We supply flying schools from a catalogue, and they keep asking for a large trainer that students can fly with a load for the heavier licence classes.
We need an eight-rotor training drone, about 200 a year.

1. Eight rotors evenly spaced in one ring, 1,050 mm between opposite motors, to match the schools' syllabus.
2. Carries 3 kg of training load on the usual mount: two parallel 12 mm tubes, 155 mm apart.
3. Hovers for 10 minutes with that load on a 22.2 V battery; the schools own the chargers.
4. Take-off mass with load 12 kg at most, and full thrust at least 1.7 times that weight.
5. With one rotor dead and the load on board, it stays level, holds its heading and lands.
6. Packs into a case 800 x 800 x 600 mm inside. One person does it by hand, with no tools and no loose parts.
7. Keeps 200 mm free under the body on level ground, and stands on a 15 degree slope facing any way.
8. Takes a 3 g landing, loaded, on one side of its landing gear.
9. Flies outdoors in dry weather only.
10. A student can tell front from back in the air.
11. The instructor can cut off the battery by hand, and it cannot be connected the wrong way round. If the radio link is lost, the craft returns and lands.
12. Schools can change a broken propeller, arm or leg with hand tools.

We have a general workshop for metal, plastics and sheet, with printing, welding and electronics assembly. Outside firms do moulding, casting, forging, pressing, extrusion, heat treatment and finishing for us. We do not machine carbon fibre.

## Design

**What the ring and the load demand**

I budget 6.8 kg ready to fly, so 9.8 kg with the load. Without carbon the craft may come out nearer 7.6 kg, so I size for 10.6 kg, or 104 N. Each rotor then gives 13 N in hover.

Neighbouring rotors stand about 400 mm apart. A 16 inch propeller (406 mm) would overlap its neighbour, so I take 15 inch, which is 380 mm as drawn. The shafts lean 3 degrees sideways in alternate directions, which brings every second pair closer. The least tip gap is about 16 mm.

The lean earns its place in yaw. In hover a rotor's drag torque is about 0.25 N m. The sideways part of its thrust adds 13 N x sin 3° x 0.523 m = 0.36 N m in the same sense.

**Which way eight arms can fold**

The 800 mm case and the rotors' thrust decide the frame.

- **Sideways:** With hinges 160 mm from the centre, arms swung square to the radius need a case about 810 mm square. A wider hub would bring them inside, but its plates grow, and thrust would rock each arm on an upright pin instead of pressing it against a stop.
- **Upward:** The craft would stand more than 700 mm high.
- **Downward:** The arms use the height that the legs need anyway. This is the choice.

Each arm swings 75 degrees, from 6 degrees above level to 69 below. The folded pod reaches about 374 mm under its hinge, so the hinge sits at 404 mm and leaves 30 mm to the ground. The folded craft fits a circle of about 715 mm and is 531 mm high to the aerial.

A one-piece propeller would have to come off for packing. Set along the folded arm, its outer tip would go below the ground; set across it, it would hit the next one. So each blade hinges 18 mm from the shaft and folds back towards the hub.

**Making a hinge that thrust holds shut**

The hinge pin lies 20 mm below the tube's axis. Thrust lifts the arm and presses the sleeve at its root against an upright bracket face. At 26 N the moment is 26 x 0.371 = 9.6 N m. Over the 37 mm from the pin to the top of the bracket this is 260 N, which puts about 11 MPa of shear in a 4 mm pin.

The latch therefore carries only the arm's weight and landing shocks. It is a captive lever with a cam hook that goes 12 degrees over centre, and a ball plunger clicks at both ends of its 65 degree swing. Pull-out pins would be loose parts. Folded arms rest on rubber buffers by their own weight, with no catch.

**Tubes, plates and legs in aluminium**

The arm is 30 x 0.8 mm tube in 6061-T6. At the sleeve's mouth, 26 N x 343 mm over a section modulus of 522 mm³ is 17 MPa, and the end bends about 0.65 mm.

The hub is two 7075-T6 plates, 2 mm and 1.5 mm thick, 42 mm apart. That depth turns each arm's 9.6 N m into a pair of 230 N forces in the plates. The speed controllers and the power board lie between them. The battery is 66 mm high and would force the plates apart, so it hangs below in a cage.

Four legs would need two more tubes, sockets and tees. I use one 22 x 1 mm leg a side, splayed 12 degrees, on a skid of 16 x 1 mm tube, all 7075-T6. With 3 g on one side, 312 N acts 82 mm out from the leg's top. That is 25 N m, or 77 MPa in the leg. Two braces over each leg socket carry this moment up to the top plate.

The load rails are 12 x 1 mm tubes in rubber grommets. In a 3 g landing each takes 45 N. At the rail's end, 66 mm past its hanger, that is 34 MPa. The cage clips sit against the hangers, so the battery's weight hardly bends the rails.

**Power for each rotor**

| Per rotor | Needed | Available |
|---|---|---|
| Torque in loaded hover | 0.25 N m | 0.35 N m rated |
| Torque at 7,000 rpm, 26 N | 0.5 N m | 0.51 N m peak |
| Current at peak | 22 A | 40 A controller |

A bought 4114 outrunner at 400 rpm a volt drives the propeller directly, so there is no gearing. Dry weather allows an open, air-cooled motor. The 16 Ah, 15 C pack can give 240 A against about 180 A at peak.

With one rotor dead, balancing lift, tilt and yaw asks about 0.177 of the weight from the hardest-worked rotors. That is 18.4 N each, right at the motor's rated torque.

**How the pieces are made at 200 craft a year**

- **Moulded:** Sixteen blades a craft make 3,200 a year. Blades, pods, pod caps and latches are glass-filled nylon, with draft where the moulds need it and blade edges at least 0.8 mm thick.
- **Milled:** Brackets, sleeves, sockets, tees, hangers, clips, braces and yokes. Most are one profile with a few cross holes.
- **Cut from sheet:** Hub and cage plates are routed; motor plates and yoke caps are laser-cut.
- **Sawn:** All the tubes; all but the rails are then drilled. The hole that sets the rotor's lean makes the arm tubes left- and right-handed.
- **Turned:** Posts, mast and hinge pins; the pins are also hardened and ground.

**Wires through a moving joint**

Three phase wires run inside each arm. At the fold they lie in a braided sleeve, pass an 18 mm way with a rounded rim, and draw 22 mm from a slack bow in the hub. They are tied to a spacer in the arm root, so they do not slide in the tube.

The battery joins through a keyed anti-spark plug, which is the isolator. A second plug under the hub lets the cage's power leads come off without soldering. There is no fuse in the main lead; the pack's own protection board cuts off a short. An arming switch holds the throttle off. The satellite receiver stands on a mast, about 82 mm above the power board.

**Building and mending it**

1. Brackets, posts, sockets, braces and hangers go on the bottom plate, then the board and controllers.
2. Finished arms are pinned in, in alternating hands.
3. The top plate closes the hub, with the mast, satellite receiver and arming switch already on it, and the latches go on.
4. Legs, cage and rails follow, then the other avionics and the battery. The battery is shifted on its pad to centre the mass.
5. Balanced propellers go on last.

A propeller comes off with two screws. An arm needs one pin clip off, its pin drawn and its motor leads unplugged through the window in the top plate. A leg leaves with its skid after one bolt and one clamp screw, because tube and tee are bonded. The leg with the status lamp also has a lead to unplug at the flight controller.

**Check against the brief**

| Need | Verdict |
|---|---|
| 1. Ring of eight, 1,050 mm | Met; 45° apart, 2 x 525 mm at the stators' middles |
| 2. 3 kg on 12 mm tubes, 155 mm apart | Open; the battery cage fills the middle, so the load must be shared between both ends of the rails. The buyer must say if the schools' loads allow that, or the cage must move; at most 34 MPa in the rail at 3 g |
| 3. 10 min hover | To be tested; 80 % of 16 Ah at an estimated 68 A gives 11 min. Whether the schools' chargers fit the pack's plug is still to be asked |
| 4. 12 kg; thrust 1.7 times weight | To be weighed and tested; 9.8 to 10.6 kg, and 2.0 times at the heavier figure |
| 5. One rotor dead | To be tested; 18 N needed of 26 N |
| 6. Case; folding by hand | Size and folding met; 715 mm circle, 531 mm high, latches captive. Open for a tipped case, as only their weight holds the folded arms; they need a catch, which isn't in the model yet |
| 7. 200 mm clear; 15° slope | Met; 222 mm, and 24° even with the centre of mass at the top plate |
| 8. 3 g on one side | To be tested; the leg tube sees up to about 210 MPa of some 500 at yield, without its lamp hole. Socket and plates need a sum for 64 N m and a drop test |
| 9. Dry weather | Met; nothing is sealed against rain |
| 10. Front from back | To be tested; two yellow arms and red skid caps mark one end |
| 11. Isolation; lost link | Plug met, as its cut corners enter one way only; return flight to be tested |
| 12. Field repair | To be tested with a school's tools |

Weak spots still open:

- A 3 g landing on a single skid end puts about 340 MPa in the skid. It also bends the leg fore and aft with 312 N x 205 mm = 64 N m, which with the sideways 25 N m makes about 210 MPa. Inspect both after such a landing. The lamp's 4 mm hole adds a notch in one leg; it must be worked out before release, and turned to the leg's outer side if it governs.
- The arm's first bending frequency is about 60 Hz, and unloaded hover turns at nearly 70 Hz. Propeller balance matters, and vibration must be measured. If it is too high, the arm tube needs another section, clear of both 70 Hz and the loaded 82 Hz.
- Peak motor torque has almost no reserve at 26 N. At 10.6 kg the brief's 1.7 times takes 22 N, or about 0.43 N m; a motor that misses this on the bench must give way to a larger one.

design.py (build123d, millimetres) builds the pieces and their assembly, and ends with product, the parts list, where each made piece names the folder of its shop programs. Its other words: bodies: what moves as one, the first standing still; joins: how the copies of a body hold; joints: a tree, each at 0 in the pose drawn; stops: copies that meet at the end of a range; followers: pushed along until they touch; cables: drawn only; order: each copy with the way it comes from, and how far; show: about six seconds of the product at work; yearly: how many are made in a year; spec: the ratings, loads, sizes and flows of such a product; drives: what moves each axis; tools: tool points with their payload; balances: it walks, flies, swims or balances. Part 1 of 2:

FILE: design.py
"""Eight-rotor training drone, 1,050 mm, with folding arms and folding blades."""

import math
from functools import cache

from build123d import *


# Fastener holes
M3, M5, M3_CLOSE, M3_CLEAR = 3, 5, 3.2, 3.4
TAPPING_PILOT, TAPPING_CLEAR = 2.4, 3.2
THREAD_DEPTH = 7.5
TUBE_PLAY, RUBBER_GRIP, WASHER_T = 0.1, 0.6, 0.5
WAVE_GAP = 0.6  # fitted height of the wave washers, which stand 1.5 free
CLIP_GROOVE_D, CLIP_GROOVE_W, CLIP_T = 3.2, 0.65, 0.6  # DIN 6799 size 3.2
DRAFT = 1.5

# Layout of the arms
ARMS, FIRST_ARM = 8, 22.5
STEP = 360 / ARMS
RISE, CANT, FOLD = 6, 3, 75
YELLOW_ARMS = (3, 4)
PIVOT_R, PIVOT_DROP, PIVOT_D = 160, 20, 4  # fold pin under the tube's axis
MOTOR_X = 371  # along the arm from the fold pin
HEADINGS = (70, 120, 100, 110, 55, 68, -35, 75)

# Hub
HUB_Z, BOTTOM_T, HUB_GAP, TOP_T = 397, 2, 42, 1.5
DECK_Z = HUB_Z + BOTTOM_T
CEILING_Z = DECK_Z + HUB_GAP
TOP_Z = CEILING_Z + TOP_T
LOBE_W, LEG_TAB_W = 38, 48
POST_R, POST_D = 112, 6

# Arm bracket
EAR_R, BRACKET_W, PORTAL_W, PORTAL_H, PORTAL_CORNER = 5, 34, 22, 32, 4.5
BRACKET_BACK, BRACKET_FACE, BRACKET_SCREW_Y = -20, -8, 14
BRACKET_MID = (BRACKET_BACK + BRACKET_FACE) / 2
PIVOT_Z = DECK_Z + EAR_R
APRON_H, APRON_T, APRON_TIP, APRON_SILL = 25, 6.5, 24, 4
BUFFER, BUFFER_X, BUFFER_SUNK, BUFFER_PLAY = (16, 20, 8), 20, 1, 0.2  # BUFFER_X: along the folded arm from the fold pin
PIN_PLAY, PIN_END, PIN_EDGE = 0.04, 1.5, 0.4
PIN_GRIP = BRACKET_W + 0.1
PIN_L = PIN_GRIP + 2 * (CLIP_GROOVE_W + PIN_END)

# Arm tube and root sleeve
ARM_D, ARM_WALL, ARM_START = 30, 0.8, -2
SLEEVE_D, SLEEVE_FLATS, SLEEVE_END, SLEEVE_BOLT_X, SLEEVE_FILLET = 34, 33, 28, 11, 4.2
SLEEVE_WAY, WAY_Z, WAY_RIM = 18, -3.5, 2  # the wire way and its round rim lie within the bracket's portal
LUG_W, KNUCKLE_R = PORTAL_W - 0.4, 4.5
HORN_W, HORN_TOP, HORN_FACE, HORN_CROWN, CROWN_Z = 8, 25, 0.8, 6, 20.5
SLEEVE_STOCK = -9
SPACER_D, SPACER_L = 5, 28  # carries the cross bolt's pull and keeps the wires off its thread
FOLDED = FOLD - RISE  # degrees below level
BUFFER_SEAT = PIVOT_DROP - SLEEVE_D / 2 - BUFFER[2]  # square to the folded arm, from the fold pin
APRON_FACE = BUFFER_SEAT + BUFFER_SUNK
BOTTOM_R = PIVOT_R + BRACKET_FACE
TOP_R = BOTTOM_R - 0.4

# Latch
LATCH_R, LATCH_TURN, LATCH_SHOULDER = PIVOT_R + BRACKET_MID, 65, 12
LATCH_H = LATCH_SHOULDER - TOP_T - WAVE_GAP
LATCH_PIN, LATCH_PLAY, LATCH_THREAD, LATCH_BOSS = 6, 0.2, 9.5, 11  # ISO 7379 shoulder screw
LATCH_DECK, LATCH_HOOK_Z, LATCH_HOOK_T, LATCH_HOOK_ARC, LATCH_TAIL = 2.5, 2.5, 3, 70, 22
LATCH_CAM, LATCH_PAST = 6, 12  # the hook is off centre, and tightest so many degrees before it is shut
LATCH_FREE = 0.14  # the hook is drawn as it sits, and moulded so much closer to its pivot
LATCH_AXIS_R = LATCH_R + LATCH_PLAY / 2  # its pull holds the bore against the screw
HORN_X = (HORN_FACE - (TOP_Z + LATCH_HOOK_Z - PIVOT_Z) * math.sin(math.radians(RISE))) / math.cos(math.radians(RISE)) + PIVOT_R - LATCH_AXIS_R
LATCH_HOOK_R = HORN_X + LATCH_CAM - 0.05
PEG_R, PEG_D, PEG_SLOT = 8.5, 3.4, 3.9
DETENT_R, DETENT_HOLE, DETENT_BOSS, DETENT_Z = 16, 3.4, 9, 1.3
PLUNGER_D, PLUNGER_L, PLUNGER_COLLAR, PLUNGER_BALL, PLUNGER_STROKE = 6, 7, (6.5, 1), 5, 1.6  # press-in ball plunger, GN 614
BALL_Z = math.sqrt(PLUNGER_BALL**2 - DETENT_HOLE**2) / 2

# Motor pod: x from the motor's axis, z from the tube's
POD_WALL, TUBE_STOP, CLAMP_BACK, CLAMP_GAP = 2.2, -28, -52, 0.5
POD_HALF, POD_NOSE, POD_LIP, POD_LIP_H = 24, 37, 34, 8
HULL = ((0, 0, 0), (-4, 0.5, 1.5), (-7.5, 1.8, 4.5), (-10.2, 4, 9), (-12, 7.5, 14))  # z, inset at the sides, at the nose
BOSS_D, BOSS_H, BOSS_Y, FLANGE_T = 6.4, 9, 20.7, 2.4
FLANGE_HALF = BOSS_Y + BOSS_D / 2 + 0.6
CAP_SCREWS = [(x, side * BOSS_Y) for x in (-47, -33) for side in (1, -1)]
PLATE_SCREWS = [(-19, BOSS_Y), (-19, -BOSS_Y), (28.5, 0)]
CLOCK_X, CLOCK_PIN = -40, 3  # the pin fits a hole that is drilled at the cant of the tube's hand
MOTOR_PLATE_T = 2
ARM_L = MOTOR_X + TUBE_STOP - ARM_START

# Outrunner, size 4114, bought complete and balanced
MOTOR_D, MOTOR_PCD = 46, 25  # standard foot: 4 x M3 on 25
BASE_D, BASE_T, BASE_RECESS_D, BASE_RECESS_H, BASE_SHOULDER_D, BASE_TUBE_D, BASE_H = 44, 4.5, 17, 2, 18, 14, 23.5
VENT_R, VENT_L, VENT_W = 16, 13, 6
STATOR_D, STATOR_Z, STATOR_H, SLOTS, AIR_GAP = 41, 8.5, 14, 12, 0.3
RING_Z, BELL_TOP, BELL_RIM, BELL_SEAT_D, BELL_HUB_D, BELL_HUB_Z, BELL_ROOM_Z = 5.5, 31, 27, 20, 17, 24, 26
SPOKES, SPOKE_W, WINDOW_IN, WINDOW_OUT = 6, 3.5, 10.5, 19.5
SHAFT_D, SHAFT_L, PILOT_PLAY = 4, 35, 0.04
PROP_SCREW_Y = 6  # standard propeller seat: 2 x M3, 12 apart, round a 4 mm pilot

# Folding propeller, 15 x 5.2 inch: 13 N at 4,900 rpm in loaded hover, 26 N and 0.5 N m at 7,000 rpm
PROP_PITCH, BLADE_PIVOT, BLADE_ROOT_W, BLADE_POST_D, BLADE_PLAY = 132, 18, 15, 6, 0.2
YOKE_T, YOKE_GAP, YOKE_BOSS_D, YOKE_CAP_T = 3, 5, 20, 1.5
BLADE_ROOT_T = YOKE_GAP - WAVE_GAP
BLADE_FOLD = 180 - math.degrees(math.asin((YOKE_BOSS_D + BLADE_ROOT_W) / 2 / BLADE_PIVOT))
BLADE_STOW, CAMBER = 88, 0.04
STATIONS = (0, 0.06, 0.18, 0.35, 0.55, 0.78, 1)  # shares of the chord
# span, leading edge, trailing edge, thickness, land at the edges, share of the full twist and camber
BLADE = (
    (10, BLADE_ROOT_W / 2, -BLADE_ROOT_W / 2, BLADE_ROOT_T, BLADE_ROOT_T, 0), (25, 9, -11, 4.2, 2, 0.5), (40, 11, -18, 3.8, 0.9, 0.9),
    (56, 12, -22, 3.4, 0.8, 1), (72, 12.5, -22.5, 3.1, 0.8, 1), (88, 12, -22, 2.8, 0.8, 1), (104, 11.5, -20.5, 2.5, 0.8, 1),
    (120, 11, -18.5, 2.2, 0.8, 1), (136, 10, -16, 1.9, 0.8, 1), (151, 8.5, -13, 1.7, 0.8, 1), (164, 6, -9.5, 1.5, 0.8, 1), (172, 3, -5, 1.3, 0.8, 1),
)

# Legs and skids
SKID_Y, SKID_D, SKID_WALL, SKID_L, SPLAY = 225, 16, 1, 416, 12
CAP_D, CAP_X, CAP_L = 26, 205, 28
SKID_Z = CAP_D / 2
LEG_D, LEG_WALL, LEG_L = 22, 1, 376
LEG_AXIS_L = (HUB_Z - SKID_Z) / math.cos(math.radians(SPLAY))
LEG_TOP_Y = SKID_Y - LEG_AXIS_L * math.sin(math.radians(SPLAY))
SOCKET_D, SOCKET_FLATS, SOCKET_L, SOCKET_FLOOR, SOCKET_BOLT_Z, SOCKET_WAY = 27, 25, 40, 6, -18, 8
SOCKET_FLANGE, SOCKET_FRONT, SOCKET_BACK, SOCKET_FLANGE_Z, SOCKET_STOCK = 42, 15, -19.5, -8.5, 4.5
SOCKET_SLIT, SOCKET_SLIT_L, SOCKET_PINCH = 3, 29, (-15, -34)
SOCKET_SCREW_X, SOCKET_SCREW_Y = 16.5, 11
SOCKET_SCREWS = [(x * SOCKET_SCREW_X, y * SOCKET_SCREW_Y) for x in (-1, 1) for y in (-1, 1)]
BRACE_T, BRACE_FOOT, BRACE_ROOT, BRACE_TIP = 8, (30, 6), 11, 7
LEG_START = LEG_AXIS_L - SOCKET_FLOOR - LEG_L
TEE_D, TEE_L, TEE_H, TEE_HIP, TEE_BOLT_Z = 20, 50, 38, 6, 26
TEE_PIN_X, TEE_PIN_D = 19, 3
LAMP_Z, LAMP_H, LAMP_TURN, LAMP_HOLE = 60, 38, 35, 4
BAND_X, BAND_L = -100, 38

# Rails (standard payload mount: 12 mm tubes, 155 apart) and battery cage
RAIL_D, RAIL_WALL, RAIL_L, RAIL_Y, RAIL_Z = 12, 1, 312, 77.5, 346
HANGER_X, HANGER_T, HANGER_EYE, HANGER_STEM, HANGER_FOOT, HANGER_SCREW = 90, 6, 22, 8, (22, 11), 7
GROMMET_D, GROMMET_LIP = 16, 2
CLIP_W, CLIP_TOP, CLIP_SLIT, CLIP_PINCH, CLIP_SCREW = 18, 14, 2, 9.5, 5.5
CLIP_LEAD_IN = 0.4  # at both mouths of the bore
CLIP_X = HANGER_X - HANGER_T - GROMMET_LIP
ROOF_Z, ROOF_T, CAGE_H, FLOOR_T = 319, 2.5, 90, 3
CAGE_L, ROOF_W, FLOOR_W = 200, 178, 156
CAGE_POST_D, CAGE_POSTS = 8, [(x, y) for x in (-92, 92) for y in (-70, 70)]
FLOOR_Z = ROOF_Z - ROOF_T - CAGE_H
BATTERY, PAD_T, PAD_CORNER = (186, 76, 66), 2, 3
STRAP_X, STRAP_W, STRAP_T = 45, 20, 1.5
MAINS_X, MAINS_Y, MAINS_SOCKET_L, MAINS_SCREW_X = 100, 53, 32, (-27, -19)
# Keyed 150 A connector with 7 mm contacts: the live half has sunk sleeves, the dead half pins in a shroud
MAINS_W, MAINS_H, MAINS_WALL, MAINS_KEY, MAINS_NOSE, MAINS_PLUG_L = 16, 32, 1.5, 4, 14, 20
MAINS_PITCH, MAINS_PIN, MAINS_SUNK = 16, 7, 3
MODULE_X, MODULE = 22, (62, 24, 35)

# Electrics between the plates
BOARD_R, BOARD_T, BOARD_LIFT, BOARD_SCREW_R, BOARD_HOLE = 47.5, 2, 6, 42, 3.2
BOARD_Z = DECK_Z + BOARD_LIFT
BOARD_TURN = STEP / 2  # its sockets point between the speed controllers, so that the plugs draw out freely
XT60_PIN_R, XT60_PITCH, XT60_W, XT60_H, XT60_BODY, XT60_NOSE, XT60_PLUG_L = 40, 7.2, 15.5, 8.2, 7.65, 7.7, 16  # Amass XT60PW
MAIN_PAD_X, MAIN_HOLE, XT60_HOLE, AUX_AT, HUB_SOCKET_L = MAINS_PITCH / 2, 4.4, 2.7, (0, -24), 20
ESC, ESC_R = (44, 26, 13), 94

# Avionics on the top plate
FC, FC_PAD_T, PORT_Z, PORT_DEPTH = (76, 46, 18), 6, 7, 2
MAST_X, MAST_D, MAST_H, MAST_HEAD_D, MAST_HEAD_T, MAST_CONE = 48, 14, 47, 30, 2.5, 1
MAST_SCREWS, GNSS_SCREWS, GNSS_THREAD = [(0, 4), (0, -4)], [(-3, 11), (-3, -11)], 5
GNSS_D, GNSS_H = 38, 34
RECEIVER_X, RECEIVER, AERIAL_D, AERIAL_L, AERIAL_RISE = 86, (34, 22, 14), 6, 76, 33
RADIO_AT, RADIO, RADIO_AERIAL_H = (0, 55), (22, 42, 12), 88
BUZZER_X, SWITCH_X, SWITCH_D = -66, -92, 7

BELOW = (Align.CENTER, Align.CENTER, Align.MAX)
ABOVE = (Align.CENTER, Align.CENTER, Align.MIN)
SIDES = (1, -1)
EACH = range(ARMS)


# ---------------------------------------------------------------- sketches that several pieces use

def turned(point, angle):
    c, s = math.cos(math.radians(angle)), math.sin(math.radians(angle))
    return (point[0] * c - point[1] * s, point[0] * s + point[1] * c)


def azimuth(k):
    return FIRST_ARM + STEP * k


def at_arms(*points):
    return [turned(p, azimuth(k)) for k in EACH for p in points]


def rounded(points, radius):
    with BuildSketch() as shape:
        Polygon(*points, align=None)
        fillet(shape.vertices(), radius)
    return shape.sketch


def half_section(points, plane=Plane.XZ):
    with BuildSketch(plane) as section:
        Polygon(*points, align=None)
    return section.sketch


def petals(first, inner, outer, narrow, wide):
    with BuildSketch() as windows:
        for k in EACH:
            corners = [(inner, -narrow / 2), (outer, -wide / 2), (outer, wide / 2), (inner, narrow / 2)]
            add(rounded([turned(p, first + STEP * k) for p in corners], 5))
    return windows.sketch


BRACKET_SCREWS = at_arms((LATCH_R, -BRACKET_SCREW_Y), (LATCH_R, BRACKET_SCREW_Y))
POSTS = [turned((POST_R, 0), STEP * k) for k in EACH]
BOARD_SCREWS = [turned((BOARD_SCREW_R, 0), 90 * k) for k in range(4)]
SPACERS = [turned(p, BOARD_TURN) for p in BOARD_SCREWS]
HANGERS = [(x * HANGER_X, y * RAIL_Y) for x in SIDES for y in SIDES]
HANGER_SCREWS = [(x, y + s * HANGER_SCREW) for x, y in HANGERS for s in SIDES]
CLIPS = [(x * CLIP_X, y * RAIL_Y) for x in SIDES for y in SIDES]
CLIP_SCREWS = [(x, y + s * CLIP_SCREW) for x, y in CLIPS for s in SIDES]
LEG_SCREWS = [(s * x, s * (LEG_TOP_Y + y)) for s in SIDES for x, y in SOCKET_SCREWS]
BRACES = [(x * SOCKET_SCREW_X, y * LEG_TOP_Y) for y in SIDES for x in SIDES]
MAINS_SCREWS = [(MAINS_X + x, MAINS_Y) for x in MAINS_SCREW_X]
MOTOR_SCREWS = [turned((MOTOR_PCD / 2, 0), 45 + 90 * k) for k in range(4)]


# ---------------------------------------------------------------- hub

def hub_outline(lobe, tab_y):
    """A lobe at each arm, scalloped between them, and a tab over each leg."""
    corners = [p for p in at_arms(*lobe, *[(x, -y) for x, y in lobe]) if abs(p[0]) > LEG_TAB_W / 2 + 10]
    corners += [(x * LEG_TAB_W / 2, y * tab_y) for x in SIDES for y in SIDES]
    return rounded(sorted(corners, key=lambda p: math.atan2(p[1], p[0])), 4)


def make_bottom_plate():
    """The straight end of each lobe is the register for its bracket's apron."""
    with BuildPart() as plate:
        with BuildSketch():
            add(hub_outline(((132, 30), (BOTTOM_R, LOBE_W / 2 + 2)), LEG_TOP_Y + BRACE_FOOT[0] / 2 + 2))
            add(petals(0, 56, 98, 14, 36), mode=Mode.SUBTRACT)
            RectangleRounded(MAINS_H + 3, MAINS_W + 3, 3, rotation=BOARD_TURN, mode=Mode.SUBTRACT)
        extrude(amount=BOTTOM_T)
        with Locations(*BRACKET_SCREWS):
            Hole(M3_CLOSE / 2)
        with Locations(*POSTS, *SPACERS, *HANGER_SCREWS, *LEG_SCREWS):
            Hole(M3_CLEAR / 2)
        with Locations((0, LEG_TOP_Y), (0, -LEG_TOP_Y)):
            Hole(SOCKET_WAY / 2)
    return plate.part


def make_top_plate():
    spare = math.degrees((PEG_SLOT - PEG_D) / 2 / PEG_R)
    detents = [turned((-DETENT_R, 0), angle) for angle in (0, LATCH_TURN)]
    with BuildPart() as plate:
        with BuildSketch():
            add(hub_outline(((128, 27), (TOP_R, LOBE_W / 2)), LEG_TOP_Y + 7))
            add(petals(FIRST_ARM, 58, 120, 14, 48), mode=Mode.SUBTRACT)
            # each latch's peg runs in an arc whose ends are its stops
            with PolarLocations(LATCH_AXIS_R, ARMS, FIRST_ARM):
                SlotArc(Edge.make_circle(PEG_R, start_angle=180 + spare, end_angle=180 + LATCH_TURN - spare), PEG_SLOT, mode=Mode.SUBTRACT)
        extrude(amount=TOP_T)
        with Locations(*BRACKET_SCREWS, *POSTS, *BRACES):
            Hole(M3_CLEAR / 2)
        with Locations(*at_arms((LATCH_R, 0))):
            Hole(LATCH_PIN / 2 + 0.2)
        # its ball clicks into one hole when it is shut and into another when it is open
        with Locations(*at_arms(*[(LATCH_AXIS_R + x, y) for x, y in detents])):
            Hole(DETENT_HOLE / 2)
        with Locations(*[(MAST_X + x, y) for x, y in MAST_SCREWS]):
            Hole(M3_CLOSE / 2)
        with Locations((SWITCH_X, 0)):
            Hole(SWITCH_D / 2 + 0.1)
    return plate.part


def post(d, length):
    with BuildPart() as rod:
        Cylinder(d / 2, length, align=ABOVE)
        chamfer(rod.edges().filter_by(GeomType.CIRCLE), 0.3)
        with Locations((0, 0, 0), (0, 0, length - THREAD_DEPTH - 2)):
            Cylinder(M3 / 2, THREAD_DEPTH + 2, align=ABOVE, mode=Mode.SUBTRACT)
    return rod.part


def make_hub_post():
    return post(POST_D, HUB_GAP)


def apron_point(depth, x=None, z=None):
    """Where a line along the folded arm, at that depth from the fold pin, passes an x or a z of the bracket."""
    sin, cos = math.sin(math.radians(FOLDED)), math.cos(math.radians(FOLDED))
    return (x, EAR_R + (depth - x * sin) / cos) if z is None else ((depth - (z - EAR_R) * cos) / sin, z)


def bracket_outline():
    half = [(APRON_TIP / 2, -APRON_H), (BRACKET_W / 2, -APRON_SILL), (BRACKET_W / 2, HUB_GAP)]
    return half + [(-y, z) for y, z in half[::-1]]


BUFFER_AT = Pos(0, 0, EAR_R) * Rot(0, FOLDED, 0) * Pos(BUFFER_X, 0, BUFFER_SEAT)


def make_arm_bracket():
    """A portal for the motor wires, whose face is the arm's upper stop and whose ears carry the fold pin.
    Its apron bears on the bottom plate's edge, which aims the arm, and carries the buffer that the folded arm rests on."""
    back = APRON_FACE - APRON_T
    apron = [(BRACKET_FACE, 0), apron_point(back, x=BRACKET_FACE), apron_point(back, z=-APRON_H), apron_point(APRON_FACE, z=-APRON_H), apron_point(APRON_FACE, x=0), (0, 0)]
    with BuildPart() as bracket:
        with BuildSketch(Plane.XZ):
            with Locations((BRACKET_BACK, 0)):
                Rectangle(BRACKET_FACE - BRACKET_BACK, HUB_GAP, align=Align.MIN)
                Rectangle(-BRACKET_BACK, 2 * EAR_R, align=Align.MIN)
            Polygon(*apron, align=None)
            with Locations((0, EAR_R)):
                Circle(EAR_R)
                Circle(PIVOT_D / 2, mode=Mode.SUBTRACT)
        extrude(amount=BRACKET_W / 2, both=True)
        with BuildSketch(Plane.YZ):
            Polygon(*bracket_outline(), align=None)
            with Locations((0, -APRON_SILL)):
                RectangleRounded(PORTAL_W, PORTAL_H + APRON_SILL, PORTAL_CORNER, align=(Align.CENTER, Align.MIN), mode=Mode.SUBTRACT)
        extrude(amount=-BRACKET_BACK, both=True, mode=Mode.INTERSECT)
        with BuildSketch(Plane(BUFFER_AT)):
            RectangleRounded(BUFFER[0] + BUFFER_PLAY, BUFFER[1] + BUFFER_PLAY, PAD_CORNER)
        extrude(amount=2 * BUFFER_SUNK, mode=Mode.SUBTRACT)
        with Locations(*[(BRACKET_MID, s * BRACKET_SCREW_Y, z) for s in SIDES for z in (0, HUB_GAP - THREAD_DEPTH)]):
            Cylinder(M3 / 2, THREAD_DEPTH, align=ABOVE, mode=Mode.SUBTRACT)
        with Locations((BRACKET_MID, 0, HUB_GAP)):
            Hole(M5 / 2)
    return bracket.part


def make_fold_buffer():
    """70 Shore A. It takes the 1.1 J of an arm that is let fall in about 2.3 mm, before the pod reaches a skid or the ground."""
    return pad(*BUFFER)


def make_fold_pin():
    r, groove, end = (PIVOT_D - PIN_PLAY) / 2, CLIP_GROOVE_D / 2, PIN_L / 2
    side = [(r, PIN_GRIP / 2), (groove, PIN_GRIP / 2), (groove, end - PIN_END), (r, end - PIN_END), (r, end - PIN_EDGE), (r - PIN_EDGE, end), (0, end)]
    with BuildPart() as pin:
        revolve(half_section([(x, -z) for x, z in side[::-1]] + side), Axis.Z)
    return pin.part


def make_latch(free=0.0):
    """Its hook is a cam that swings behind the sleeve's horn, draws the arm up to its stop and goes over centre. A ball plunger in its tail keeps it shut."""
    under, outer = LATCH_H - LATCH_DECK, LATCH_HOOK_R + LATCH_HOOK_T
    lean, front = (under - LATCH_HOOK_Z) * math.tan(math.radians(RISE)), outer - LATCH_CAM + 0.5
    centre = (*turned((-LATCH_CAM, 0), -LATCH_PAST), 0)
    with BuildPart() as latch:
        hook = [(LATCH_HOOK_R - free, LATCH_HOOK_Z), (outer - 0.3, LATCH_HOOK_Z), (outer, under), (LATCH_HOOK_R - free - lean, under)]
        revolve(half_section(hook, Plane(centre, x_dir=(-1, 0, 0), z_dir=(0, 1, 0))), Axis(centre, (0, 0, 1)))
        with BuildSketch(Plane.XY.offset(under)):
            Polygon((0, 0), *[turned((24, 0), -s * LATCH_HOOK_ARC / 2) for s in SIDES], align=None)
        extrude(amount=-under, taper=DRAFT, mode=Mode.INTERSECT)
        with BuildSketch(Plane.XY.offset(under)):
            add(rounded([(-LATCH_TAIL, -5), (front, -12), (front, 12), (-LATCH_TAIL, 5)], 3.4))
        extrude(amount=LATCH_DECK)
        with Locations((0, 0, under)):
            Cone(LATCH_BOSS / 2 - 0.2, LATCH_BOSS / 2, under, align=BELOW)
        with Locations((-DETENT_R, 0, under)):
            Cone(DETENT_BOSS / 2 - 0.15, DETENT_BOSS / 2, under - DETENT_Z, align=BELOW)
        underside = latch.faces().filter_by(Plane.XY).filter_by_position(Axis.Z, under - 0.01, under + 0.01)[0]
        fillet([edge for wire in underside.inner_wires() for edge in wire.edges()], 0.4)
        # keel, stop peg and thumb fin
        with BuildSketch(Plane.XY.offset(under)):
            SlotCenterPoint((-PEG_R + 0.7, 0), (-PEG_R - 2, 0), PEG_D + 0.6)
        extrude(amount=-under + 0.3, taper=DRAFT)
        with Locations((-PEG_R, 0, 0.2 - TOP_T)):
            Cylinder(PEG_D / 2, TOP_T + 0.2, align=ABOVE)
        with BuildSketch(Plane.XY.offset(LATCH_H)):
            SlotCenterPoint((-14, 0), (-LATCH_TAIL + 2, 0), 2.6)
        extrude(amount=5, taper=DRAFT)
        Hole((LATCH_PIN + LATCH_PLAY) / 2)
        with Locations((-DETENT_R, 0, under)):
            Cylinder(PLUNGER_D / 2, under - DETENT_Z, align=BELOW, mode=Mode.SUBTRACT)
    return latch.part


# ---------------------------------------------------------------- arm

def sleeve_back(z):
    """x of the sleeve's back, which stands upright against the bracket when the arm is spread."""
    return (BRACKET_FACE + (z + PIVOT_DROP) * math.sin(math.radians(RISE))) / math.cos(math.radians(RISE))


def barrel(d, flats):
    with BuildSketch() as shape:
        Circle(d / 2)
        Rectangle(flats, d, mode=Mode.INTERSECT)
    return shape.sketch


def sleeve_section(lug, horn):
    """Ahead of the lug, its underside is a flat keel that lands on the buffer."""
    with BuildSketch() as shape:
        add(barrel(SLEEVE_D, SLEEVE_FLATS))
        Rectangle(LUG_W, PIVOT_DROP + KNUCKLE_R if lug else SLEEVE_D / 2, align=(Align.CENTER, Align.MAX))
        fillet([v for v in shape.vertices() if abs(v.X) < LUG_W / 2 + 1 and 1 - SLEEVE_D / 2 < v.Y < 0], SLEEVE_FILLET)
        if horn:
            Rectangle(HORN_W, HORN_TOP, align=(Align.CENTER, Align.MIN))
            fillet([v for v in shape.vertices() if abs(v.X) < HORN_W and 0 < v.Y < SLEEVE_D / 2], SLEEVE_FILLET)
    return shape.sketch


SLEEVE_BACK = Plane((sleeve_back(WAY_Z), 0, WAY_Z), x_dir=(0, 1, 0), z_dir=Vector(1, 0, 0).rotate(Axis.Y, RISE))


def make_root_sleeve():
    with BuildPart() as sleeve:
        for lug, horn, end in ((False, False, SLEEVE_END), (True, False, KNUCKLE_R), (True, True, HORN_FACE)):
            extrude(Plane.YZ.offset(SLEEVE_STOCK) * sleeve_section(lug, horn), end - SLEEVE_STOCK, dir=(1, 0, 0))
        with BuildSketch(Plane.XZ):
            with Locations((0, -PIVOT_DROP)):
                Circle(KNUCKLE_R)
                heel = turned((0, -KNUCKLE_R), -45)
                Polygon((KNUCKLE_R, 0), (SLEEVE_END, 0), (SLEEVE_END, 60), (SLEEVE_STOCK, 60), (SLEEVE_STOCK, heel[1] + heel[0] - SLEEVE_STOCK), heel, align=None)
        extrude(amount=SLEEVE_D, both=True, mode=Mode.INTERSECT)
        split(bisect_by=SLEEVE_BACK)
        # the horn's face is crowned for the latch's cam
        with BuildSketch(Plane.XY.offset(CROWN_Z)):
            with Locations((HORN_FACE - HORN_CROWN, 0)):
                Rectangle(2 * HORN_CROWN, 2 * HORN_W, align=(Align.MIN, Align.CENTER))
                Circle(HORN_CROWN, mode=Mode.SUBTRACT)
        extrude(amount=HORN_TOP, mode=Mode.SUBTRACT)
        with Locations(Plane.YZ.offset(SLEEVE_END)):
            Hole((ARM_D + TUBE_PLAY) / 2, SLEEVE_END - ARM_START)
            Cone(ARM_D / 2, ARM_D / 2 + 0.4, 0.4, align=BELOW, mode=Mode.SUBTRACT)
        with BuildSketch(SLEEVE_BACK):
            Circle(SLEEVE_WAY / 2)
        extrude(amount=-SLEEVE_STOCK, mode=Mode.SUBTRACT)
        fillet(sleeve.faces().filter_by(SLEEVE_BACK)[0].inner_wires()[0].edges(), WAY_RIM)
        with BuildSketch(Plane.XZ):
            with Locations((0, -PIVOT_DROP)):
                Circle(PIVOT_D / 2)
            with Locations((SLEEVE_BOLT_X, 0)):
                Circle(M3_CLOSE / 2)
        extrude(amount=SLEEVE_D, both=True, mode=Mode.SUBTRACT)
    return sleeve.part


def arm_tube(hand):
    with BuildPart() as tube:
        with BuildSketch(Plane.YZ.offset(ARM_START)):
            Circle(ARM_D / 2)
            Circle(ARM_D / 2 - ARM_WALL, mode=Mode.SUBTRACT)
        extrude(amount=ARM_L)
        with Locations(Plane.XZ.shift_origin((SLEEVE_BOLT_X, 0, 0))):
            Hole(M3_CLOSE / 2)
        with Locations(Location((MOTOR_X + CLOCK_X, 0, 0), (hand * CANT, 0, 0))):
            Cylinder(CLOCK_PIN / 2, ARM_D, align=BELOW, mode=Mode.SUBTRACT)
    return tube.part


def make_arm_tube_ccw():
    return arm_tube(1)


def make_arm_tube_cw():
    return arm_tube(-1)


def pod_outline(side=0.0, nose=0.0, z=0.0):
    half = POD_HALF - side
    corners = [(TUBE_STOP + side / 2, half - 8.5), (-10, half), (13 - nose / 2, half), (POD_NOSE - nose, half * 0.46)]
    return Plane.XY.offset(z) * rounded([(x, -y) for x, y in corners] + corners[::-1], 5)


@cache
def pod_room():
    """The tube's seat and the hollow in which the wires turn up to the motor."""
    r = ARM_D / 2
    with BuildPart() as room:
        loft([pod_outline(side + POD_WALL, nose + 3.4, z * 0.82 + 0.5 * (z == 0)) for z, side, nose in HULL])
        revolve(half_section([(CLAMP_BACK - 5, 0), (-12, 0), (-12, 8), (TUBE_STOP + 1, r - 1), (TUBE_STOP, r), (CLAMP_BACK - 5, r)], Plane.XY), Axis.X)
        split(bisect_by=Plane.XY, keep=Keep.BOTTOM)
        with Locations(*PLATE_SCREWS):
            Cone(BOSS_D / 2 + 0.1, BOSS_D / 2 - 0.2, -HULL[-1][0], align=BELOW, mode=Mode.SUBTRACT)
    return room.part


def pod_pilots():
    """The tapered holes for the tapping screws."""
    with BuildPart() as pilots:
        with Locations(*CAP_SCREWS, *PLATE_SCREWS):
            Cone(TAPPING_PILOT / 2 - 0.1, TAPPING_PILOT / 2 + 0.03, -HULL[-1][0], align=BELOW)
    return pilots.part


def make_pod():
    r = ARM_D / 2 + POD_WALL
    with BuildPart() as pod:
        revolve(half_section([(CLAMP_BACK - 1, 0), (-11, 0), (-11, 10), (TUBE_STOP + 1, r), (CLAMP_BACK - 1, r)], Plane.XY), Axis.X)
        split(bisect_by=Plane.XY, keep=Keep.BOTTOM)
        loft([pod_outline(side, nose, z) for z, side, nose in HULL])
        with BuildSketch():
            with Locations(((CLAMP_BACK - 14) / 2, 0)):
                RectangleRounded(-14 - CLAMP_BACK - 0.6, 2 * FLANGE_HALF, 4)
        extrude(amount=-FLANGE_T)
        with BuildSketch():
            with Locations(*[(x, 0) for x, y in CAP_SCREWS if y > 0]):
                Rectangle(2.4, 2 * BOSS_Y)
        extrude(amount=-BOSS_H + 1, taper=1)
        with Locations(*CAP_SCREWS, *PLATE_SCREWS):
            Cone(BOSS_D / 2 - 0.2, BOSS_D / 2, BOSS_H, align=BELOW)
        add(pod_room(), mode=Mode.SUBTRACT)
        split(bisect_by=Plane((CLAMP_BACK, 0, 0), z_dir=Vector(1, 0, 0).rotate(Axis.Y, -DRAFT)))
        with BuildSketch():
            with Locations((POD_LIP, 0)):
                RectangleRounded(POD_NOSE - POD_LIP - 0.2, 19, 1.2, align=(Align.MIN, Align.CENTER))
        extrude(amount=POD_LIP_H, taper=3)
        with Locations((CLOCK_X, 0, -r + 1)):
            Cone(CLOCK_PIN / 2, CLOCK_PIN / 2 - 0.1, POD_WALL + 0.8, align=ABOVE)
        add(pod_pilots(), mode=Mode.SUBTRACT)
    return pod.part


def make_pod_cap():
    r, front = ARM_D / 2, TUBE_STOP + POD_WALL + 0.7
    with BuildPart() as cap:
        with BuildSketch(Plane.YZ.offset(CLAMP_BACK)):
            Circle(r + POD_WALL)
        extrude(amount=front - CLAMP_BACK)
        with BuildSketch(Plane.XY.offset(CLAMP_GAP)):
            with Locations(((CLAMP_BACK + front) / 2, 0)):
                Rectangle(front - CLAMP_BACK, 3 * ARM_D)
        extrude(amount=ARM_D, taper=DRAFT, mode=Mode.INTERSECT)
        with BuildSketch(Plane.XY.offset(CLAMP_GAP)):
            with Locations(((CLAMP_BACK + front) / 2, 0)):
                RectangleRounded(front - CLAMP_BACK - 0.6, 2 * FLANGE_HALF, 4)
        extrude(amount=FLANGE_T)
        fillet([e for e in cap.edges().filter_by(Axis.X) if abs(e.center().Z - CLAMP_GAP - FLANGE_T) < 0.01 and abs(e.center().Y) < BOSS_Y], 0.8)
        add(cap_room(), mode=Mode.SUBTRACT)
        with Locations(*CAP_SCREWS):
            Hole(TAPPING_CLEAR / 2)
    return cap.part


@cache
def cap_room():
    with BuildPart() as room:
        with BuildSketch(Plane.YZ.offset(CLAMP_BACK - 5)):
            Circle(ARM_D / 2)
        extrude(amount=ARM_D + 5)
        split(bisect_by=Plane((TUBE_STOP + 0.1, 0, ARM_D / 2), z_dir=Vector(1, 0, 0).rotate(Axis.Y, -DRAFT)), keep=Keep.BOTTOM)
    return room.part


def make_motor_plate():
    corners = [(-24.6, FLANGE_HALF), (13, FLANGE_HALF), (POD_LIP - 0.4, 12.5)]
    with BuildPart() as plate:
        with BuildSketch():
            add(rounded([(x, -y) for x, y in corners] + corners[::-1], 4))
            Circle(5, mode=Mode.SUBTRACT)
            with PolarLocations(VENT_R, 4):
                SlotOverall(VENT_L, VENT_W, rotation=90, mode=Mode.SUBTRACT)
        extrude(amount=MOTOR_PLATE_T)
        with Locations(*MOTOR_SCREWS, *PLATE_SCREWS):
            Hole(M3_CLEAR / 2)
    return plate.part


# ---------------------------------------------------------------- motor
# One bought unit; its bearings and magnets are left undrawn

def make_motor_base():
    way = SHAFT_D / 2 + 0.1
    with BuildPart() as base:
        revolve(half_section([
            (BASE_RECESS_D / 2, 0), (BASE_D / 2 - 1.5, 0), (BASE_D / 2, 1.5), (BASE_D / 2, BASE_T), (BASE_SHOULDER_D / 2, BASE_T), (BASE_SHOULDER_D / 2, STATOR_Z),
            (BASE_TUBE_D / 2, STATOR_Z), (BASE_TUBE_D / 2, BASE_H), (way, BASE_H), (way, BASE_RECESS_H), (BASE_RECESS_D / 2, BASE_RECESS_H)]), Axis.Z)
        with BuildSketch():
            with PolarLocations(VENT_R, 4):
                SlotOverall(VENT_L, VENT_W, rotation=90)
        extrude(amount=BASE_T, mode=Mode.SUBTRACT)
        with Locations(*MOTOR_SCREWS):
            Hole(M3 / 2)
    return base.part


def make_bell():
    shaft, inside = (SHAFT_D - PILOT_PLAY) / 2, STATOR_D / 2 + AIR_GAP
    with BuildPart() as bell:
        revolve(half_section([
            (0, 0), (shaft, 0), (shaft, BELL_HUB_Z), (BELL_HUB_D / 2, BELL_HUB_Z), (BELL_HUB_D / 2, BELL_ROOM_Z), (inside, BELL_ROOM_Z), (inside, RING_Z), (MOTOR_D / 2, RING_Z),
            (MOTOR_D / 2, BELL_RIM), (BELL_SEAT_D / 2, BELL_TOP), (shaft, BELL_TOP), (shaft, SHAFT_L - PIN_EDGE), (shaft - PIN_EDGE, SHAFT_L), (0, SHAFT_L)]), Axis.Z)
        with BuildSketch(Plane.XY.offset(BELL_ROOM_Z)) as windows:
            Circle(WINDOW_OUT)
            Circle(WINDOW_IN, mode=Mode.SUBTRACT)
            with PolarLocations(MOTOR_D / 4, SPOKES):
                Rectangle(MOTOR_D / 2, SPOKE_W, mode=Mode.SUBTRACT)
            fillet(windows.vertices(), 2.2)
        extrude(amount=BELL_TOP, dir=(0, 0, 1), mode=Mode.SUBTRACT)
        with Locations(*[(0, s * PROP_SCREW_Y, BELL_TOP) for s in SIDES]):
            Hole(M3 / 2)
    return bell.part


def make_stator():
    with BuildPart() as stator:
        with BuildSketch(Plane.XY.offset(STATOR_Z)):
            Circle(STATOR_D / 2)
            Circle(STATOR_D / 2 - 1.3, mode=Mode.SUBTRACT)
            with PolarLocations(STATOR_D / 2, SLOTS, 180 / SLOTS):
                Rectangle(4, 1.8, mode=Mode.SUBTRACT)
            Circle(10.5)
            with PolarLocations(15, SLOTS):
                Rectangle(10, 3)
            Circle(BASE_TUBE_D / 2, mode=Mode.SUBTRACT)
        extrude(amount=STATOR_H)
        with BuildSketch(Plane.YZ.offset(11)) as coil:
            with Locations((0, STATOR_Z + STATOR_H / 2)):
                SlotOverall(STATOR_H + 5, 5.4, rotation=90)
        winding = extrude(coil.sketch, 7.7, mode=Mode.PRIVATE)
        with PolarLocations(0, SLOTS):
            add(winding)
    return stator.part


# ---------------------------------------------------------------- propeller

def yoke_outline():
    with BuildSketch() as shape:
        SlotCenterToCenter(2 * BLADE_PIVOT, BLADE_ROOT_W)
        Circle(YOKE_BOSS_D / 2)
        fillet([v for v in shape.vertices() if abs(v.X) < YOKE_BOSS_D / 2 and abs(v.Y) > 1], 5)
    return shape.sketch


def make_yoke():
    """The blades turn on its posts and fold against its middle boss."""
    with BuildPart() as yoke:
        extrude(yoke_outline(), YOKE_T)
        Cylinder(YOKE_BOSS_D / 2, YOKE_T + YOKE_GAP, align=ABOVE)
        with GridLocations(2 * BLADE_PIVOT, 0, 2, 1):
            Cylinder(BLADE_POST_D / 2, YOKE_T + YOKE_GAP, align=ABOVE)
            Hole(M3 / 2)
        with GridLocations(0, 2 * PROP_SCREW_Y, 1, 2):
            Hole(M3_CLEAR / 2)
        Hole(SHAFT_D / 2)
    return yoke.part


def make_yoke_cap():
    with BuildPart() as cap:
        extrude(yoke_outline(), YOKE_CAP_T)
        with Locations(*[p for s in SIDES for p in ((s * BLADE_PIVOT, 0), (0, s * PROP_SCREW_Y))]):
            Hole(M3_CLEAR / 2)
    return cap.part


def blade_slope(row):
    return row[5] * PROP_PITCH / (2 * math.pi * (row[0] + BLADE_PIVOT))


def mean_line(row, hand):
    """The cambered middle of a section, sheared to its pitch."""
    _, lead, trail, _, _, share = row
    places = [(lead + (trail - lead) * s, 4 * s**0.75 * (1 - s**0.75)) for s in STATIONS]
    return [(hand * y, y * blade_slope(row) + share * CAMBER * (lead - trail) * arch) for y, arch in places]


def aerofoil(row, hand):
    """A section about its mean line, with a land at each edge."""
    x, _, _, thick, land, _ = row
    halves = [land / 2 + (thick - land) * 2 * s**0.65 * (1 - s**0.65) for s in STATIONS]
    back, face = ([(y, z + side * half) for (y, z), half in zip(mean_line(row, hand), halves)] for side in SIDES)
    with BuildSketch(Plane.YZ.offset(x)) as section:
        with BuildLine():
            Spline(*back)
            Line(back[-1], face[-1])
            Spline(*face[::-1])
            Line(face[0], back[0])
        make_face()
    return section.sketch


@cache
def make_blade_ccw():
    with BuildPart() as blade:
        loft([aerofoil(row, 1) for row in BLADE])
        with BuildSketch():
            Circle(BLADE_ROOT_W / 2)
            Rectangle(BLADE[0][0], BLADE_ROOT_W, align=(Align.MIN, Align.CENTER))
            Circle((BLADE_POST_D + BLADE_PLAY) / 2, mode=Mode.SUBTRACT)
        extrude(amount=BLADE_ROOT_T / 2, both=True)
    return blade.part


def make_blade_cw():
    with BuildPart() as blade:
        add(mirror(make_blade_ccw(), Plane.XZ, mode=Mode.PRIVATE))
    return blade.part


# ---------------------------------------------------------------- legs

def tube(d, wall, length, plane):
    with BuildPart() as stock:
        with BuildSketch(plane):
            Circle(d / 2)
            Circle(d / 2 - wall, mode=Mode.SUBTRACT)
        extrude(amount=length)
    return stock.part


def socket_barrel():
    with BuildSketch() as shape:
        add(barrel(SOCKET_D, SOCKET_FLATS))
        Rectangle(SOCKET_FLATS, -SOCKET_BACK, align=(Align.CENTER, Align.MAX))
        fillet(shape.vertices().group_by(Axis.Y)[0], 1.5)
    return shape.sketch


def make_leg_socket():
    """z runs up the leg; the flange is a wedge that gives the splay. A screw across the slit clamps the leg, and a cross bolt clocks it."""
    hub_face = Plane.XY.rotated((-SPLAY, 0, 0))
    with BuildPart() as socket:
        extrude(socket_barrel(), -SOCKET_L, dir=(0, 0, 1))
        with BuildSketch(Plane.XY.offset(SOCKET_FLANGE_Z)):
            with Locations((0, SOCKET_BACK)):
                RectangleRounded(SOCKET_FLANGE, SOCKET_FRONT - SOCKET_BACK, 4, align=(Align.CENTER, Align.MIN))
        extrude(amount=SOCKET_STOCK - SOCKET_FLANGE_Z)
        split(bisect_by=hub_face, keep=Keep.BOTTOM)
        with Locations(Plane((0, 0, -SOCKET_L), z_dir=(0, 0, -1))):
            CounterBoreHole(SOCKET_WAY / 2, (LEG_D + TUBE_PLAY) / 2, SOCKET_L - SOCKET_FLOOR)
            CounterSinkHole(SOCKET_WAY / 2, LEG_D / 2 + 0.4, counter_sink_angle=90)
        with BuildSketch(hub_face):
            with Locations(*SOCKET_SCREWS):
                Circle(M3 / 2)
        extrude(amount=-14, mode=Mode.SUBTRACT)
        with Locations(Plane.YZ.shift_origin((0, 0, SOCKET_BOLT_Z))):
            Hole(M3_CLOSE / 2)
        with BuildSketch(Plane.XZ):
            with Locations((0, -SOCKET_L)):
                SlotOverall(2 * SOCKET_SLIT_L, SOCKET_SLIT, rotation=90)
        extrude(amount=SOCKET_D, mode=Mode.SUBTRACT)
        with Locations(Plane.YZ.shift_origin((0, *SOCKET_PINCH))):
            Cylinder(M3_CLEAR / 2, SOCKET_FLATS, align=ABOVE, mode=Mode.SUBTRACT)
            Cylinder(M3 / 2, SOCKET_FLATS, align=BELOW, mode=Mode.SUBTRACT)
    return socket.part


def make_leg_brace():
    """Two stand over each socket, on its screws, and take the leg's moment up to the top plate."""
    foot, sole = BRACE_FOOT
    half = [(foot / 2, 0), (foot / 2, sole), (BRACE_ROOT / 2, sole), (BRACE_TIP / 2, HUB_GAP)]
    with BuildPart() as brace:
        with BuildSketch() as outline:
            Polygon(*half, *[(-x, y) for x, y in half[::-1]], align=None)
            fillet([v for v in outline.vertices() if abs(v.X) < BRACE_ROOT and v.Y < 2 * sole], 2.7)
        extrude(amount=BRACE_T / 2, both=True)
        with Locations(Plane((0, HUB_GAP, 0), x_dir=(1, 0, 0), z_dir=(0, 1, 0))):
            Hole(M3 / 2, THREAD_DEPTH)
            with GridLocations(2 * SOCKET_SCREW_Y, 0, 2, 1):
                Hole(M3_CLOSE / 2)
    return brace.part


def make_leg_tube():
    with BuildPart() as leg:
        add(tube(LEG_D, LEG_WALL, LEG_L, Plane.XY.offset(LEG_START)))
        with Locations(Plane.YZ.shift_origin((0, 0, LEG_AXIS_L + SOCKET_BOLT_Z)), Plane.XZ.shift_origin((0, 0, TEE_BOLT_Z))):
            Hole(M3_CLOSE / 2)
        with Locations(Plane((0, 0, LAMP_Z), z_dir=(*turned((1, 0), LAMP_TURN), 0))):
            Cylinder(LAMP_HOLE / 2, LEG_D, align=ABOVE, mode=Mode.SUBTRACT)
    return leg.part


def tee_saddle():
    """The section under the leg: the barrel, with flanks that rise to the socket's flats."""
    r, side = TEE_D / 2, SOCKET_FLATS / 2
    touch = turned((r, 0), math.degrees(math.atan2(TEE_HIP, side) - math.acos(r / math.hypot(side, TEE_HIP))))
    flank = [touch, (side, TEE_HIP), (side, r)]
    with BuildSketch() as shape:
        with BuildLine():
            Polyline(*flank, *[(-x, y) for x, y in flank[::-1]])
            ThreePointArc((-touch[0], touch[1]), (0, -r), touch)
        make_face()
    return shape.sketch


def make_tee():
    """z runs up the leg. It is one piece, closed all round the skid; skid and leg are bonded in, one pinned and the other bolted."""
    bore = (SKID_D + TUBE_PLAY) / 2
    with BuildPart() as tee:
        Cylinder(TEE_D / 2, TEE_L, rotation=(0, 90, 0))
        extrude(Plane.YZ * tee_saddle(), SOCKET_D / 2, both=True)
        with BuildSketch(Plane.XY.offset(TEE_D / 2)):
            add(barrel(SOCKET_D, SOCKET_FLATS), rotation=90)
        extrude(amount=TEE_H - TEE_D / 2)
        with Locations((0, 0, TEE_H)):
            Hole((LEG_D + TUBE_PLAY) / 2, TEE_H - LEG_START)
            Cone(LEG_D / 2, LEG_D / 2 + 0.4, 0.4, align=BELOW, mode=Mode.SUBTRACT)
        with Locations(*[Plane((s * TEE_L / 2, 0, 0), z_dir=(s, 0, 0)) for s in SIDES]):
            CounterSinkHole(bore, SKID_D / 2 + 0.4, counter_sink_angle=90)
        with BuildSketch(Plane.XZ):
            with Locations((0, TEE_BOLT_Z)):
                Circle(M3_CLOSE / 2)
            with Locations((TEE_PIN_X, 0)):
                Circle(TEE_PIN_D / 2)
        extrude(amount=SOCKET_D, both=True, mode=Mode.SUBTRACT)
    return tee.part


def make_skid():
    with BuildPart() as skid:
        add(tube(SKID_D, SKID_WALL, SKID_L, Plane.YZ.offset(-SKID_L / 2)))
        with Locations(Plane.XZ.shift_origin((TEE_PIN_X, 0, 0))):
            Hole(TEE_PIN_D / 2)
    return skid.part


CAP_FLOOR = SKID_L / 2 - CAP_X


def make_ball_cap():
    with BuildPart() as cap:
        Sphere(CAP_D / 2)
        split(bisect_by=Plane.XY.offset(-9))
        with Locations((0, 0, CAP_FLOOR)):
            Cylinder((SKID_D - RUBBER_GRIP) / 2, CAP_D, align=BELOW, mode=Mode.SUBTRACT)
    return cap.part


def make_barrel_cap():
    with BuildPart() as cap:
        with Locations((0, 0, -2)):
            Cylinder(CAP_D / 2, CAP_L)
        fillet(cap.edges().sort_by(Axis.Z)[-1], 6)
        fillet(cap.edges().sort_by(Axis.Z)[0], 3)
        with Locations((0, 0, CAP_FLOOR)):
            Cylinder((SKID_D - RUBBER_GRIP) / 2, CAP_D, align=BELOW, mode=Mode.SUBTRACT)
    return cap.part


# ---------------------------------------------------------------- rails and battery cage

def make_rail():
    return tube(RAIL_D, RAIL_WALL, RAIL_L, Plane.YZ.offset(-RAIL_L / 2))


def make_rail_hanger():
    drop = HUB_Z - RAIL_Z
    with BuildPart() as hanger:
        with BuildSketch() as outline:
            Circle(HANGER_EYE / 2)
            Rectangle(HANGER_STEM, drop, align=(Align.CENTER, Align.MIN))
            with Locations((0, drop)):
                Rectangle(*HANGER_FOOT, align=(Align.CENTER, Align.MAX))
            fillet([v for v in outline.vertices() if abs(v.X) < HANGER_STEM and 0 < v.Y < drop], 3.5)
            Circle(GROMMET_D / 2, mode=Mode.SUBTRACT)
        extrude(amount=HANGER_T / 2, both=True)
        with Locations(Plane((0, drop, 0), x_dir=(1, 0, 0), z_dir=(0, 1, 0))):
            with GridLocations(2 * HANGER_SCREW, 0, 2, 1):
                Hole(M3 / 2, THREAD_DEPTH)
    return hanger.part


def make_cage_clip():
    """The rail slides through it freely until the screw across the slit is drawn up."""
    drop, bore = RAIL_Z - ROOF_Z, (RAIL_D + TUBE_PLAY) / 2
    with BuildPart() as clip:
        with BuildSketch() as outline:
            with Locations((0, -drop)):
                Rectangle(CLIP_W, drop + CLIP_TOP, align=(Align.CENTER, Align.MIN))
            fillet(outline.vertices(), 1.5)
            Circle(bore, mode=Mode.SUBTRACT)
            Rectangle(CLIP_SLIT, CLIP_TOP, align=(Align.CENTER, Align.MIN), mode=Mode.SUBTRACT)
            with Locations((0, -12)):
                SlotOverall(12, 7, mode=Mode.SUBTRACT)
        extrude(amount=HANGER_T / 2, both=True)
        with Locations(*[Plane((0, 0, s * HANGER_T / 2), z_dir=(0, 0, s)) for s in SIDES]):
            CounterSinkHole(bore, RAIL_D / 2 + CLIP_LEAD_IN, counter_sink_angle=90)
        with Locations(Plane.YZ.shift_origin((0, CLIP_PINCH, 0))):
            Cylinder(M3_CLEAR / 2, CLIP_W, align=ABOVE, mode=Mode.SUBTRACT)
            Cylinder(M3 / 2, CLIP_W, align=BELOW, mode=Mode.SUBTRACT)
        with Locations(Plane.XZ.offset(drop)):
            with GridLocations(2 * CLIP_SCREW, 0, 2, 1):
                Hole(M3 / 2, THREAD_DEPTH)
    return clip.part


def make_cage_roof():
    with BuildPart() as roof:
        with BuildSketch():
            RectangleRounded(CAGE_L, ROOF_W, 8)
            RectangleRounded(CAGE_L - 60, ROOF_W - 50, 16, mode=Mode.SUBTRACT)
        extrude(amount=ROOF_T)
        with Locations(*CAGE_POSTS, *CLIP_SCREWS):
            Hole(M3_CLEAR / 2)
    return roof.part

def make_cage_floor():
    with BuildPart() as floor:
        with BuildSketch():
            RectangleRounded(CAGE_L, FLOOR_W, 8)
            with GridLocations(2 * STRAP_X, BATTERY[1], 2, 2):
                SlotOverall(STRAP_W + 8, 6, mode=Mode.SUBTRACT)
        extrude(amount=FLOOR_T)
        with Locations(*CAGE_POSTS, *MAINS_SCREWS):
            Hole(M3_CLEAR / 2)
    return floor.part


def make_cage_post():
    return post(CAGE_POST_D, CAGE_H)


def pad(length, width, thickness):
    with BuildPart() as sheet:
        with BuildSketch():
            RectangleRounded(length, width, PAD_CORNER)
        extrude(amount=thickness)
    return sheet.part


def make_battery_pad():
    return pad(BATTERY[0] - 16, BATTERY[1] - 10, PAD_T)


def make_controller_pad():
    return pad(ESC[0] - 4, ESC[1] - 2, PAD_T)


def make_damping_pad():
    return pad(FC[0] - 6, FC[1] - 4, FC_PAD_T)


def make_mast():
    neck, flare = MAST_H - MAST_HEAD_T, MAST_D / 2 + MAST_CONE
    with BuildPart() as mast:
        revolve(half_section([(0, 0), (MAST_D / 2, 0), (MAST_D / 2, neck - MAST_CONE), (flare, neck), (MAST_HEAD_D / 2, neck), (MAST_HEAD_D / 2, MAST_H), (0, MAST_H)]), Axis.Z)
        with Locations(*MAST_SCREWS):
            Cylinder(M3 / 2, THREAD_DEPTH, align=ABOVE, mode=Mode.SUBTRACT)
        with Locations(*GNSS_SCREWS):
            Hole(M3_CLOSE / 2)
    return mast.part


def make_power_board():
    with BuildPart() as board:
        with BuildSketch():
            RegularPolygon(BOARD_R, ARMS, major_radius=False)
        extrude(amount=BOARD_T)
        with Locations(*BOARD_SCREWS):
            Hole(BOARD_HOLE / 2)
        with GridLocations(2 * MAIN_PAD_X, 0, 2, 1):
            Hole(MAIN_HOLE / 2)
        with Locations(*at_arms(*[(XT60_PIN_R, s * XT60_PITCH / 2) for s in SIDES])):
            Hole(XT60_HOLE / 2)
    return board.part


# ---------------------------------------------------------------- bought units

def case(size, radius):
    with BuildPart() as unit:
        Box(*size, align=ABOVE)
        fillet(unit.edges().filter_by(Axis.Z), radius)
        fillet(unit.faces().sort_by(Axis.Z)[-1].edges(), radius / 2)
    return unit.part


def make_battery():
    with BuildPart() as pack:
        Box(*BATTERY, align=ABOVE)
        fillet(pack.edges().filter_by(Axis.X), 4)
    return pack.part


def make_strap():
    height = BATTERY[2] + PAD_T + FLOOR_T
    with BuildPart() as strap:
        with BuildSketch(Plane.YZ) as loop:
            with Locations((0, height / 2 - FLOOR_T)):
                RectangleRounded(BATTERY[1] + 2 * STRAP_T, height + 2 * STRAP_T, 3 + STRAP_T)
                RectangleRounded(BATTERY[1], height, 3, mode=Mode.SUBTRACT)
        extrude(amount=STRAP_W / 2, both=True)
    return strap.part


def mains_key(play=0.0):
    """The corners beside the minus pole are cut off, so that the plug enters one way only."""
    with BuildSketch(Plane.YZ) as key:
        Rectangle(MAINS_W - 2 * MAINS_WALL - play, MAINS_H - 2 * MAINS_WALL - play)
        chamfer(key.vertices().group_by(Axis.Y)[0], MAINS_KEY)
    return key.sketch


def mains_poles(x):
    return [Plane.YZ.shift_origin((0, 0, s * MAINS_PITCH / 2)).offset(x) for s in SIDES]


def mains_socket(length):
    """Its mouth is at x = 0, and its pins end inside the shroud."""
    with BuildPart() as socket:
        with BuildSketch(Plane.YZ):
            RectangleRounded(MAINS_W, MAINS_H, 2)
        extrude(amount=-length)
        extrude(mains_key(), MAINS_NOSE, dir=(-1, 0, 0), mode=Mode.SUBTRACT)
        with Locations(*mains_poles(-MAINS_NOSE)):
            Cylinder(MAINS_PIN / 2 + 0.02, MAINS_NOSE - MAINS_SUNK, align=ABOVE)
    return socket.part


def make_battery_socket():
    with BuildPart() as socket:
        add(mains_socket(MAINS_SOCKET_L))
        with Locations(*[(x, 0, -MAINS_H / 2) for x in MAINS_SCREW_X]):
            Cylinder(M3 / 2, 4, align=ABOVE, mode=Mode.SUBTRACT)
    return socket.part


def make_hub_socket():
    with BuildPart() as socket:
        add(mains_socket(HUB_SOCKET_L))
        with Locations(*mains_poles(-HUB_SOCKET_L)):
            Cylinder(MAIN_HOLE / 2 - 0.2, BOARD_T + 1, align=BELOW)
    return socket.part


def make_mains_plug():
    """The live half: its contacts lie 3 mm down the bores of its nose."""
    with BuildPart() as plug:
        with BuildSketch(Plane.YZ):
            RectangleRounded(MAINS_W, MAINS_H, 2)
        extrude(amount=MAINS_PLUG_L)
        extrude(mains_key(0.3), MAINS_NOSE - 0.3, dir=(-1, 0, 0))
        with Locations(*mains_poles(-1)):
            Cylinder(MAINS_PIN / 2, MAINS_NOSE, align=BELOW, mode=Mode.SUBTRACT)
    return plug.part


def xt60_nose(tight=0.0):
    with BuildSketch(Plane.YZ) as nose:
        with Locations((0, XT60_H / 2)):
            Rectangle(XT60_W - 1.7 + tight, XT60_H - 1.6 + tight)
        chamfer(nose.vertices().group_by(Axis.X)[0], 2)
    return nose.sketch


def make_xt60_socket():
    with BuildPart() as socket:
        Box(XT60_BODY + 1.85, XT60_W, XT60_H, align=(Align.MAX, Align.CENTER, Align.MIN))
        extrude(xt60_nose(0.06), XT60_NOSE, dir=(1, 0, 0))
    return socket.part


def make_xt60_plug():
    with BuildPart() as plug:
        Box(XT60_PLUG_L, XT60_W, XT60_H, align=(Align.MIN, Align.CENTER, Align.MIN))
        extrude(xt60_nose(), XT60_NOSE, dir=(1, 0, 0), mode=Mode.SUBTRACT)
    return plug.part


def make_speed_controller():
    with BuildPart() as controller:
        add(case(ESC, 3))
        with Locations((2, 0, ESC[2])):
            with GridLocations(0, 4, 1, 5):
                Box(ESC[0] - 14, 2, 4, mode=Mode.SUBTRACT)
    return controller.part


def make_flight_controller():
    with BuildPart() as controller:
        add(case(FC, 5))
        # each side has a row of keyed sockets, drawn as one recess
        with Locations((0, 0, PORT_Z)):
            with GridLocations(FC[0], 0, 2, 1):
                Box(2 * PORT_DEPTH, FC[1] - 12, 6, mode=Mode.SUBTRACT)
            with GridLocations(0, FC[1], 1, 2):
                Box(FC[0] - 12, 2 * PORT_DEPTH, 6, mode=Mode.SUBTRACT)
    return controller.part


def make_gnss():
    with BuildPart() as receiver:
        Cylinder(GNSS_D / 2, GNSS_H, align=ABOVE)
        fillet(receiver.edges().filter_by(GeomType.CIRCLE), 3)
        with Locations(*GNSS_SCREWS):
            Cylinder(M3 / 2, GNSS_THREAD, align=ABOVE, mode=Mode.SUBTRACT)
    return receiver.part


def make_aerial(length):
    with BuildPart() as aerial:
        Sphere(AERIAL_D / 2 + 1)
        Cylinder(AERIAL_D / 2, length, align=ABOVE)
        fillet(aerial.faces().sort_by(Axis.Z)[-1].edges(), 2)
    return aerial.part


def make_radio(size, foot, way, length):
    """A radio with its rod aerial."""
    with BuildPart() as radio:
        add(case(size, 2))
        with Locations(Plane(foot, z_dir=way)):
            add(make_aerial(length))
    return radio.part


def make_lamp():
    with BuildPart() as lamp:
        with BuildSketch():
            with Locations((LEG_D / 2 + 1, 0)):
                RectangleRounded(14, 13, 4)
            Circle(LEG_D / 2, mode=Mode.SUBTRACT)
        extrude(amount=LAMP_H / 2, both=True)
    return lamp.part


def make_grommet(bore, hole, wall):
    lip, half = hole / 2 + 1, wall / 2
    with BuildPart() as grommet:
        side = [(hole / 2, half), (lip, half), (lip, half + GROMMET_LIP), (bore / 2, half + GROMMET_LIP)]
        revolve(half_section(side + [(r, -z) for r, z in side[::-1]]), Axis.Z)
    return grommet.part


def ring(bore, outside, height):
    return tube(outside, (outside - bore) / 2, height, Plane.XY)


def screw(d, length, head, key):
    """head: (radius, height) from the bearing face up."""
    with BuildPart() as bolt:
        revolve(half_section([(0, -length), (0.38 * d, -length), (d / 2, 0.12 * d - length), (d / 2, 0), (head[0][0], 0), *head, (0, head[-1][1])]), Axis.Z)
        with BuildSketch(Plane.XY.offset(head[-1][1])):
            RegularPolygon(key / 2, 6, major_radius=False)
        extrude(amount=-0.55 * head[-1][1], mode=Mode.SUBTRACT)
    return bolt.part


@cache
def button_screw(length):
    return screw(M3, length, [(2.85, 0.25), (2.6, 0.65), (1.25, 1.65)], 2)


@cache
def cap_screw(length):
    return screw(M3, length, [(2.75, 2.7), (2.5, 3)], 2.5)


def make_tapping_screw():
    with BuildPart() as bolt:
        revolve(half_section([(0, -9.5), (0.3, -9.5), (1.45, -7.2), (1.45, 0), (2.75, 0), (2.75, 1.4), (1.8, 2.4), (0, 2.4)]), Axis.Z)
        with Locations((0, 0, 2.4)):
            Box(2.8, 0.7, 2.6, mode=Mode.SUBTRACT)
            Box(0.7, 2.8, 2.6, mode=Mode.SUBTRACT)
    return bolt.part


def make_shoulder_screw():
    with BuildPart() as bolt:
        add(screw(M5, LATCH_SHOULDER + LATCH_THREAD, [(5, 4.1), (4.6, 4.5)], 3))
        Cylinder(LATCH_PIN / 2, LATCH_SHOULDER, align=BELOW)
    return bolt.part
